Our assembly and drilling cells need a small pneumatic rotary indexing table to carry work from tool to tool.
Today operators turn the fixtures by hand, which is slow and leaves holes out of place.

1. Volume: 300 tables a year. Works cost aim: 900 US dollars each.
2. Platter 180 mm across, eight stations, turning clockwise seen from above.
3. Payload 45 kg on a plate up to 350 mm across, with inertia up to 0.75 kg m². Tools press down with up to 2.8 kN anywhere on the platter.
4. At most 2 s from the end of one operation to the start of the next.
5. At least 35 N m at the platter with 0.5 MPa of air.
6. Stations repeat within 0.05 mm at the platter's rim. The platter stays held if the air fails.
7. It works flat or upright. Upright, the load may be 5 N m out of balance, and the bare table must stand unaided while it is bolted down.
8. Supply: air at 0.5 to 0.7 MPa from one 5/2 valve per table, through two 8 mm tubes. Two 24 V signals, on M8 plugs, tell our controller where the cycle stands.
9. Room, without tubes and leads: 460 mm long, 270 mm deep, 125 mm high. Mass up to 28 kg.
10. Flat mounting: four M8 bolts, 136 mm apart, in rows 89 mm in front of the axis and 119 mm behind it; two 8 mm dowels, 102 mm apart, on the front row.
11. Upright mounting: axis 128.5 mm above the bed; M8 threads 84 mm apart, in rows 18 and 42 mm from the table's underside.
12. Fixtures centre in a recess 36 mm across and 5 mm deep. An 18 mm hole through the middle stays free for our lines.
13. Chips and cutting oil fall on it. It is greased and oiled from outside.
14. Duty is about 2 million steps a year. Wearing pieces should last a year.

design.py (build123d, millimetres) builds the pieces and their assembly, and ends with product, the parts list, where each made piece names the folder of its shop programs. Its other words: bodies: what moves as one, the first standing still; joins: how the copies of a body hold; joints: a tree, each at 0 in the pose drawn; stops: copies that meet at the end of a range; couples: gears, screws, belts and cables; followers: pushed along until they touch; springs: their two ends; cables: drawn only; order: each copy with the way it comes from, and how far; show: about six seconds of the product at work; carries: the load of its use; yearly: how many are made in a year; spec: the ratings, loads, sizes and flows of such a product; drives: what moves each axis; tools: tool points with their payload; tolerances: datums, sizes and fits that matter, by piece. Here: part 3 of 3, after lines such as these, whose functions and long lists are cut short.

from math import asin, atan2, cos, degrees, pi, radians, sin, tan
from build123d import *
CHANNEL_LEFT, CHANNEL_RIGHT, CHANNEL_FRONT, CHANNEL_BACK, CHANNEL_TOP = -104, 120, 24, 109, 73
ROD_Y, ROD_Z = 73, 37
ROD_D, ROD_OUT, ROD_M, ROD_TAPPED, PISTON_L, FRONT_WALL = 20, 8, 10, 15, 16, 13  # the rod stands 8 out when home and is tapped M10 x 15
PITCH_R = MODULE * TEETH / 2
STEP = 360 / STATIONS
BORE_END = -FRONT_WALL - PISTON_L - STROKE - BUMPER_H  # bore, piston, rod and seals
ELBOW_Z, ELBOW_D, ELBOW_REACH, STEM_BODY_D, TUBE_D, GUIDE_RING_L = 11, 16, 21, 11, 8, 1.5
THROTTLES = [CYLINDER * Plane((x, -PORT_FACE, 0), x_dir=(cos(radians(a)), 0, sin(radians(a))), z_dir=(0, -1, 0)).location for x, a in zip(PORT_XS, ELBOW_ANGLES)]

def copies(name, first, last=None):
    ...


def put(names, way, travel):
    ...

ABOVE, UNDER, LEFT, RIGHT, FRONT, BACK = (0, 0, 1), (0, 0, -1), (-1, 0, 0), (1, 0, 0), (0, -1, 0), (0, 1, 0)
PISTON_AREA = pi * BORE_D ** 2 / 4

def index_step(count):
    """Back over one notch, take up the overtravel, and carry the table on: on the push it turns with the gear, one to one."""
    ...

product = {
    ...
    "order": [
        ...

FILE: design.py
        {"group": "cover", "steps": [put("Bottom cover-1", ABOVE, 20), put(["Lower bearing outer-1", "Lower bearing inner-1"], UNDER, 30),
                                     put("Cover gasket-1", ABOVE, 25)]},
        put("@cover", UNDER, 35),
        put(copies("Short screw", 6), UNDER, 30),
        put("Tab washer-1", UNDER, 15),
        put("Spindle nut-1", UNDER, 15),
        put("Absorber plate-1", RIGHT, 15),
        put(copies("Short screw", 11, 14), RIGHT, 25),
        put(["Absorber body-1", "Absorber knob-1", "Absorber plunger-1"], RIGHT, 45),
        put("Absorber nut-1", RIGHT, 80),
        *[put([f"Throttle {part}-{k}" for part in ("stem", "elbow", "ring", "collar")], FRONT, 20) for k in (1, 2)],
        put(["Reed switch-1", "Switch clamp-1"], LEFT, 90),
        put(["Reed switch-2", "Switch clamp-2"], LEFT, 35),
        put(copies("Lead flag", 2) + copies("Lead plug", 2), ABOVE, 30),
        put(["Eye bolt-1", "Grease nipple-2"], ABOVE, 20),
        put(["Grease nipple-1", "Warning label-1", "Rating plate-1"], FRONT, 15),
        put(copies("Drive rivet", 2), FRONT, 10),
    ],
    "tolerances": {"together": [["Platter", "Spindle"]]},
    "show": [move for count in range(1, 5) for move in index_step(count)],
    "carries": [{"on": ["Platter-1"], "newtons": 2800}],
    "spec": {"grams": 24000, "volts": 24,
             "work": [{"drive": "stroke", "by": "fluid", "out": "swing", "travel": STEP, "newtons": 45000, "rated": round(0.5 * PISTON_AREA)}],
             "loads": [{"joint": "stroke", "newtons": round(0.7 * PISTON_AREA)}, {"joint": "index", "newton_metres": round(0.7 * PISTON_AREA * PITCH_R / 1000)}],
             "flows": [{"of": "air", "bar": 7, "bore": 3, "in": list((place * Location((ELBOW_REACH, 0, ELBOW_Z))).position), "out": [CHANNEL_LEFT + x, ROD_Y - 22, ROD_Z]}
                       for place, x in zip(THROTTLES, (-FRONT_WALL - 1, BORE_END + 2))]},
}
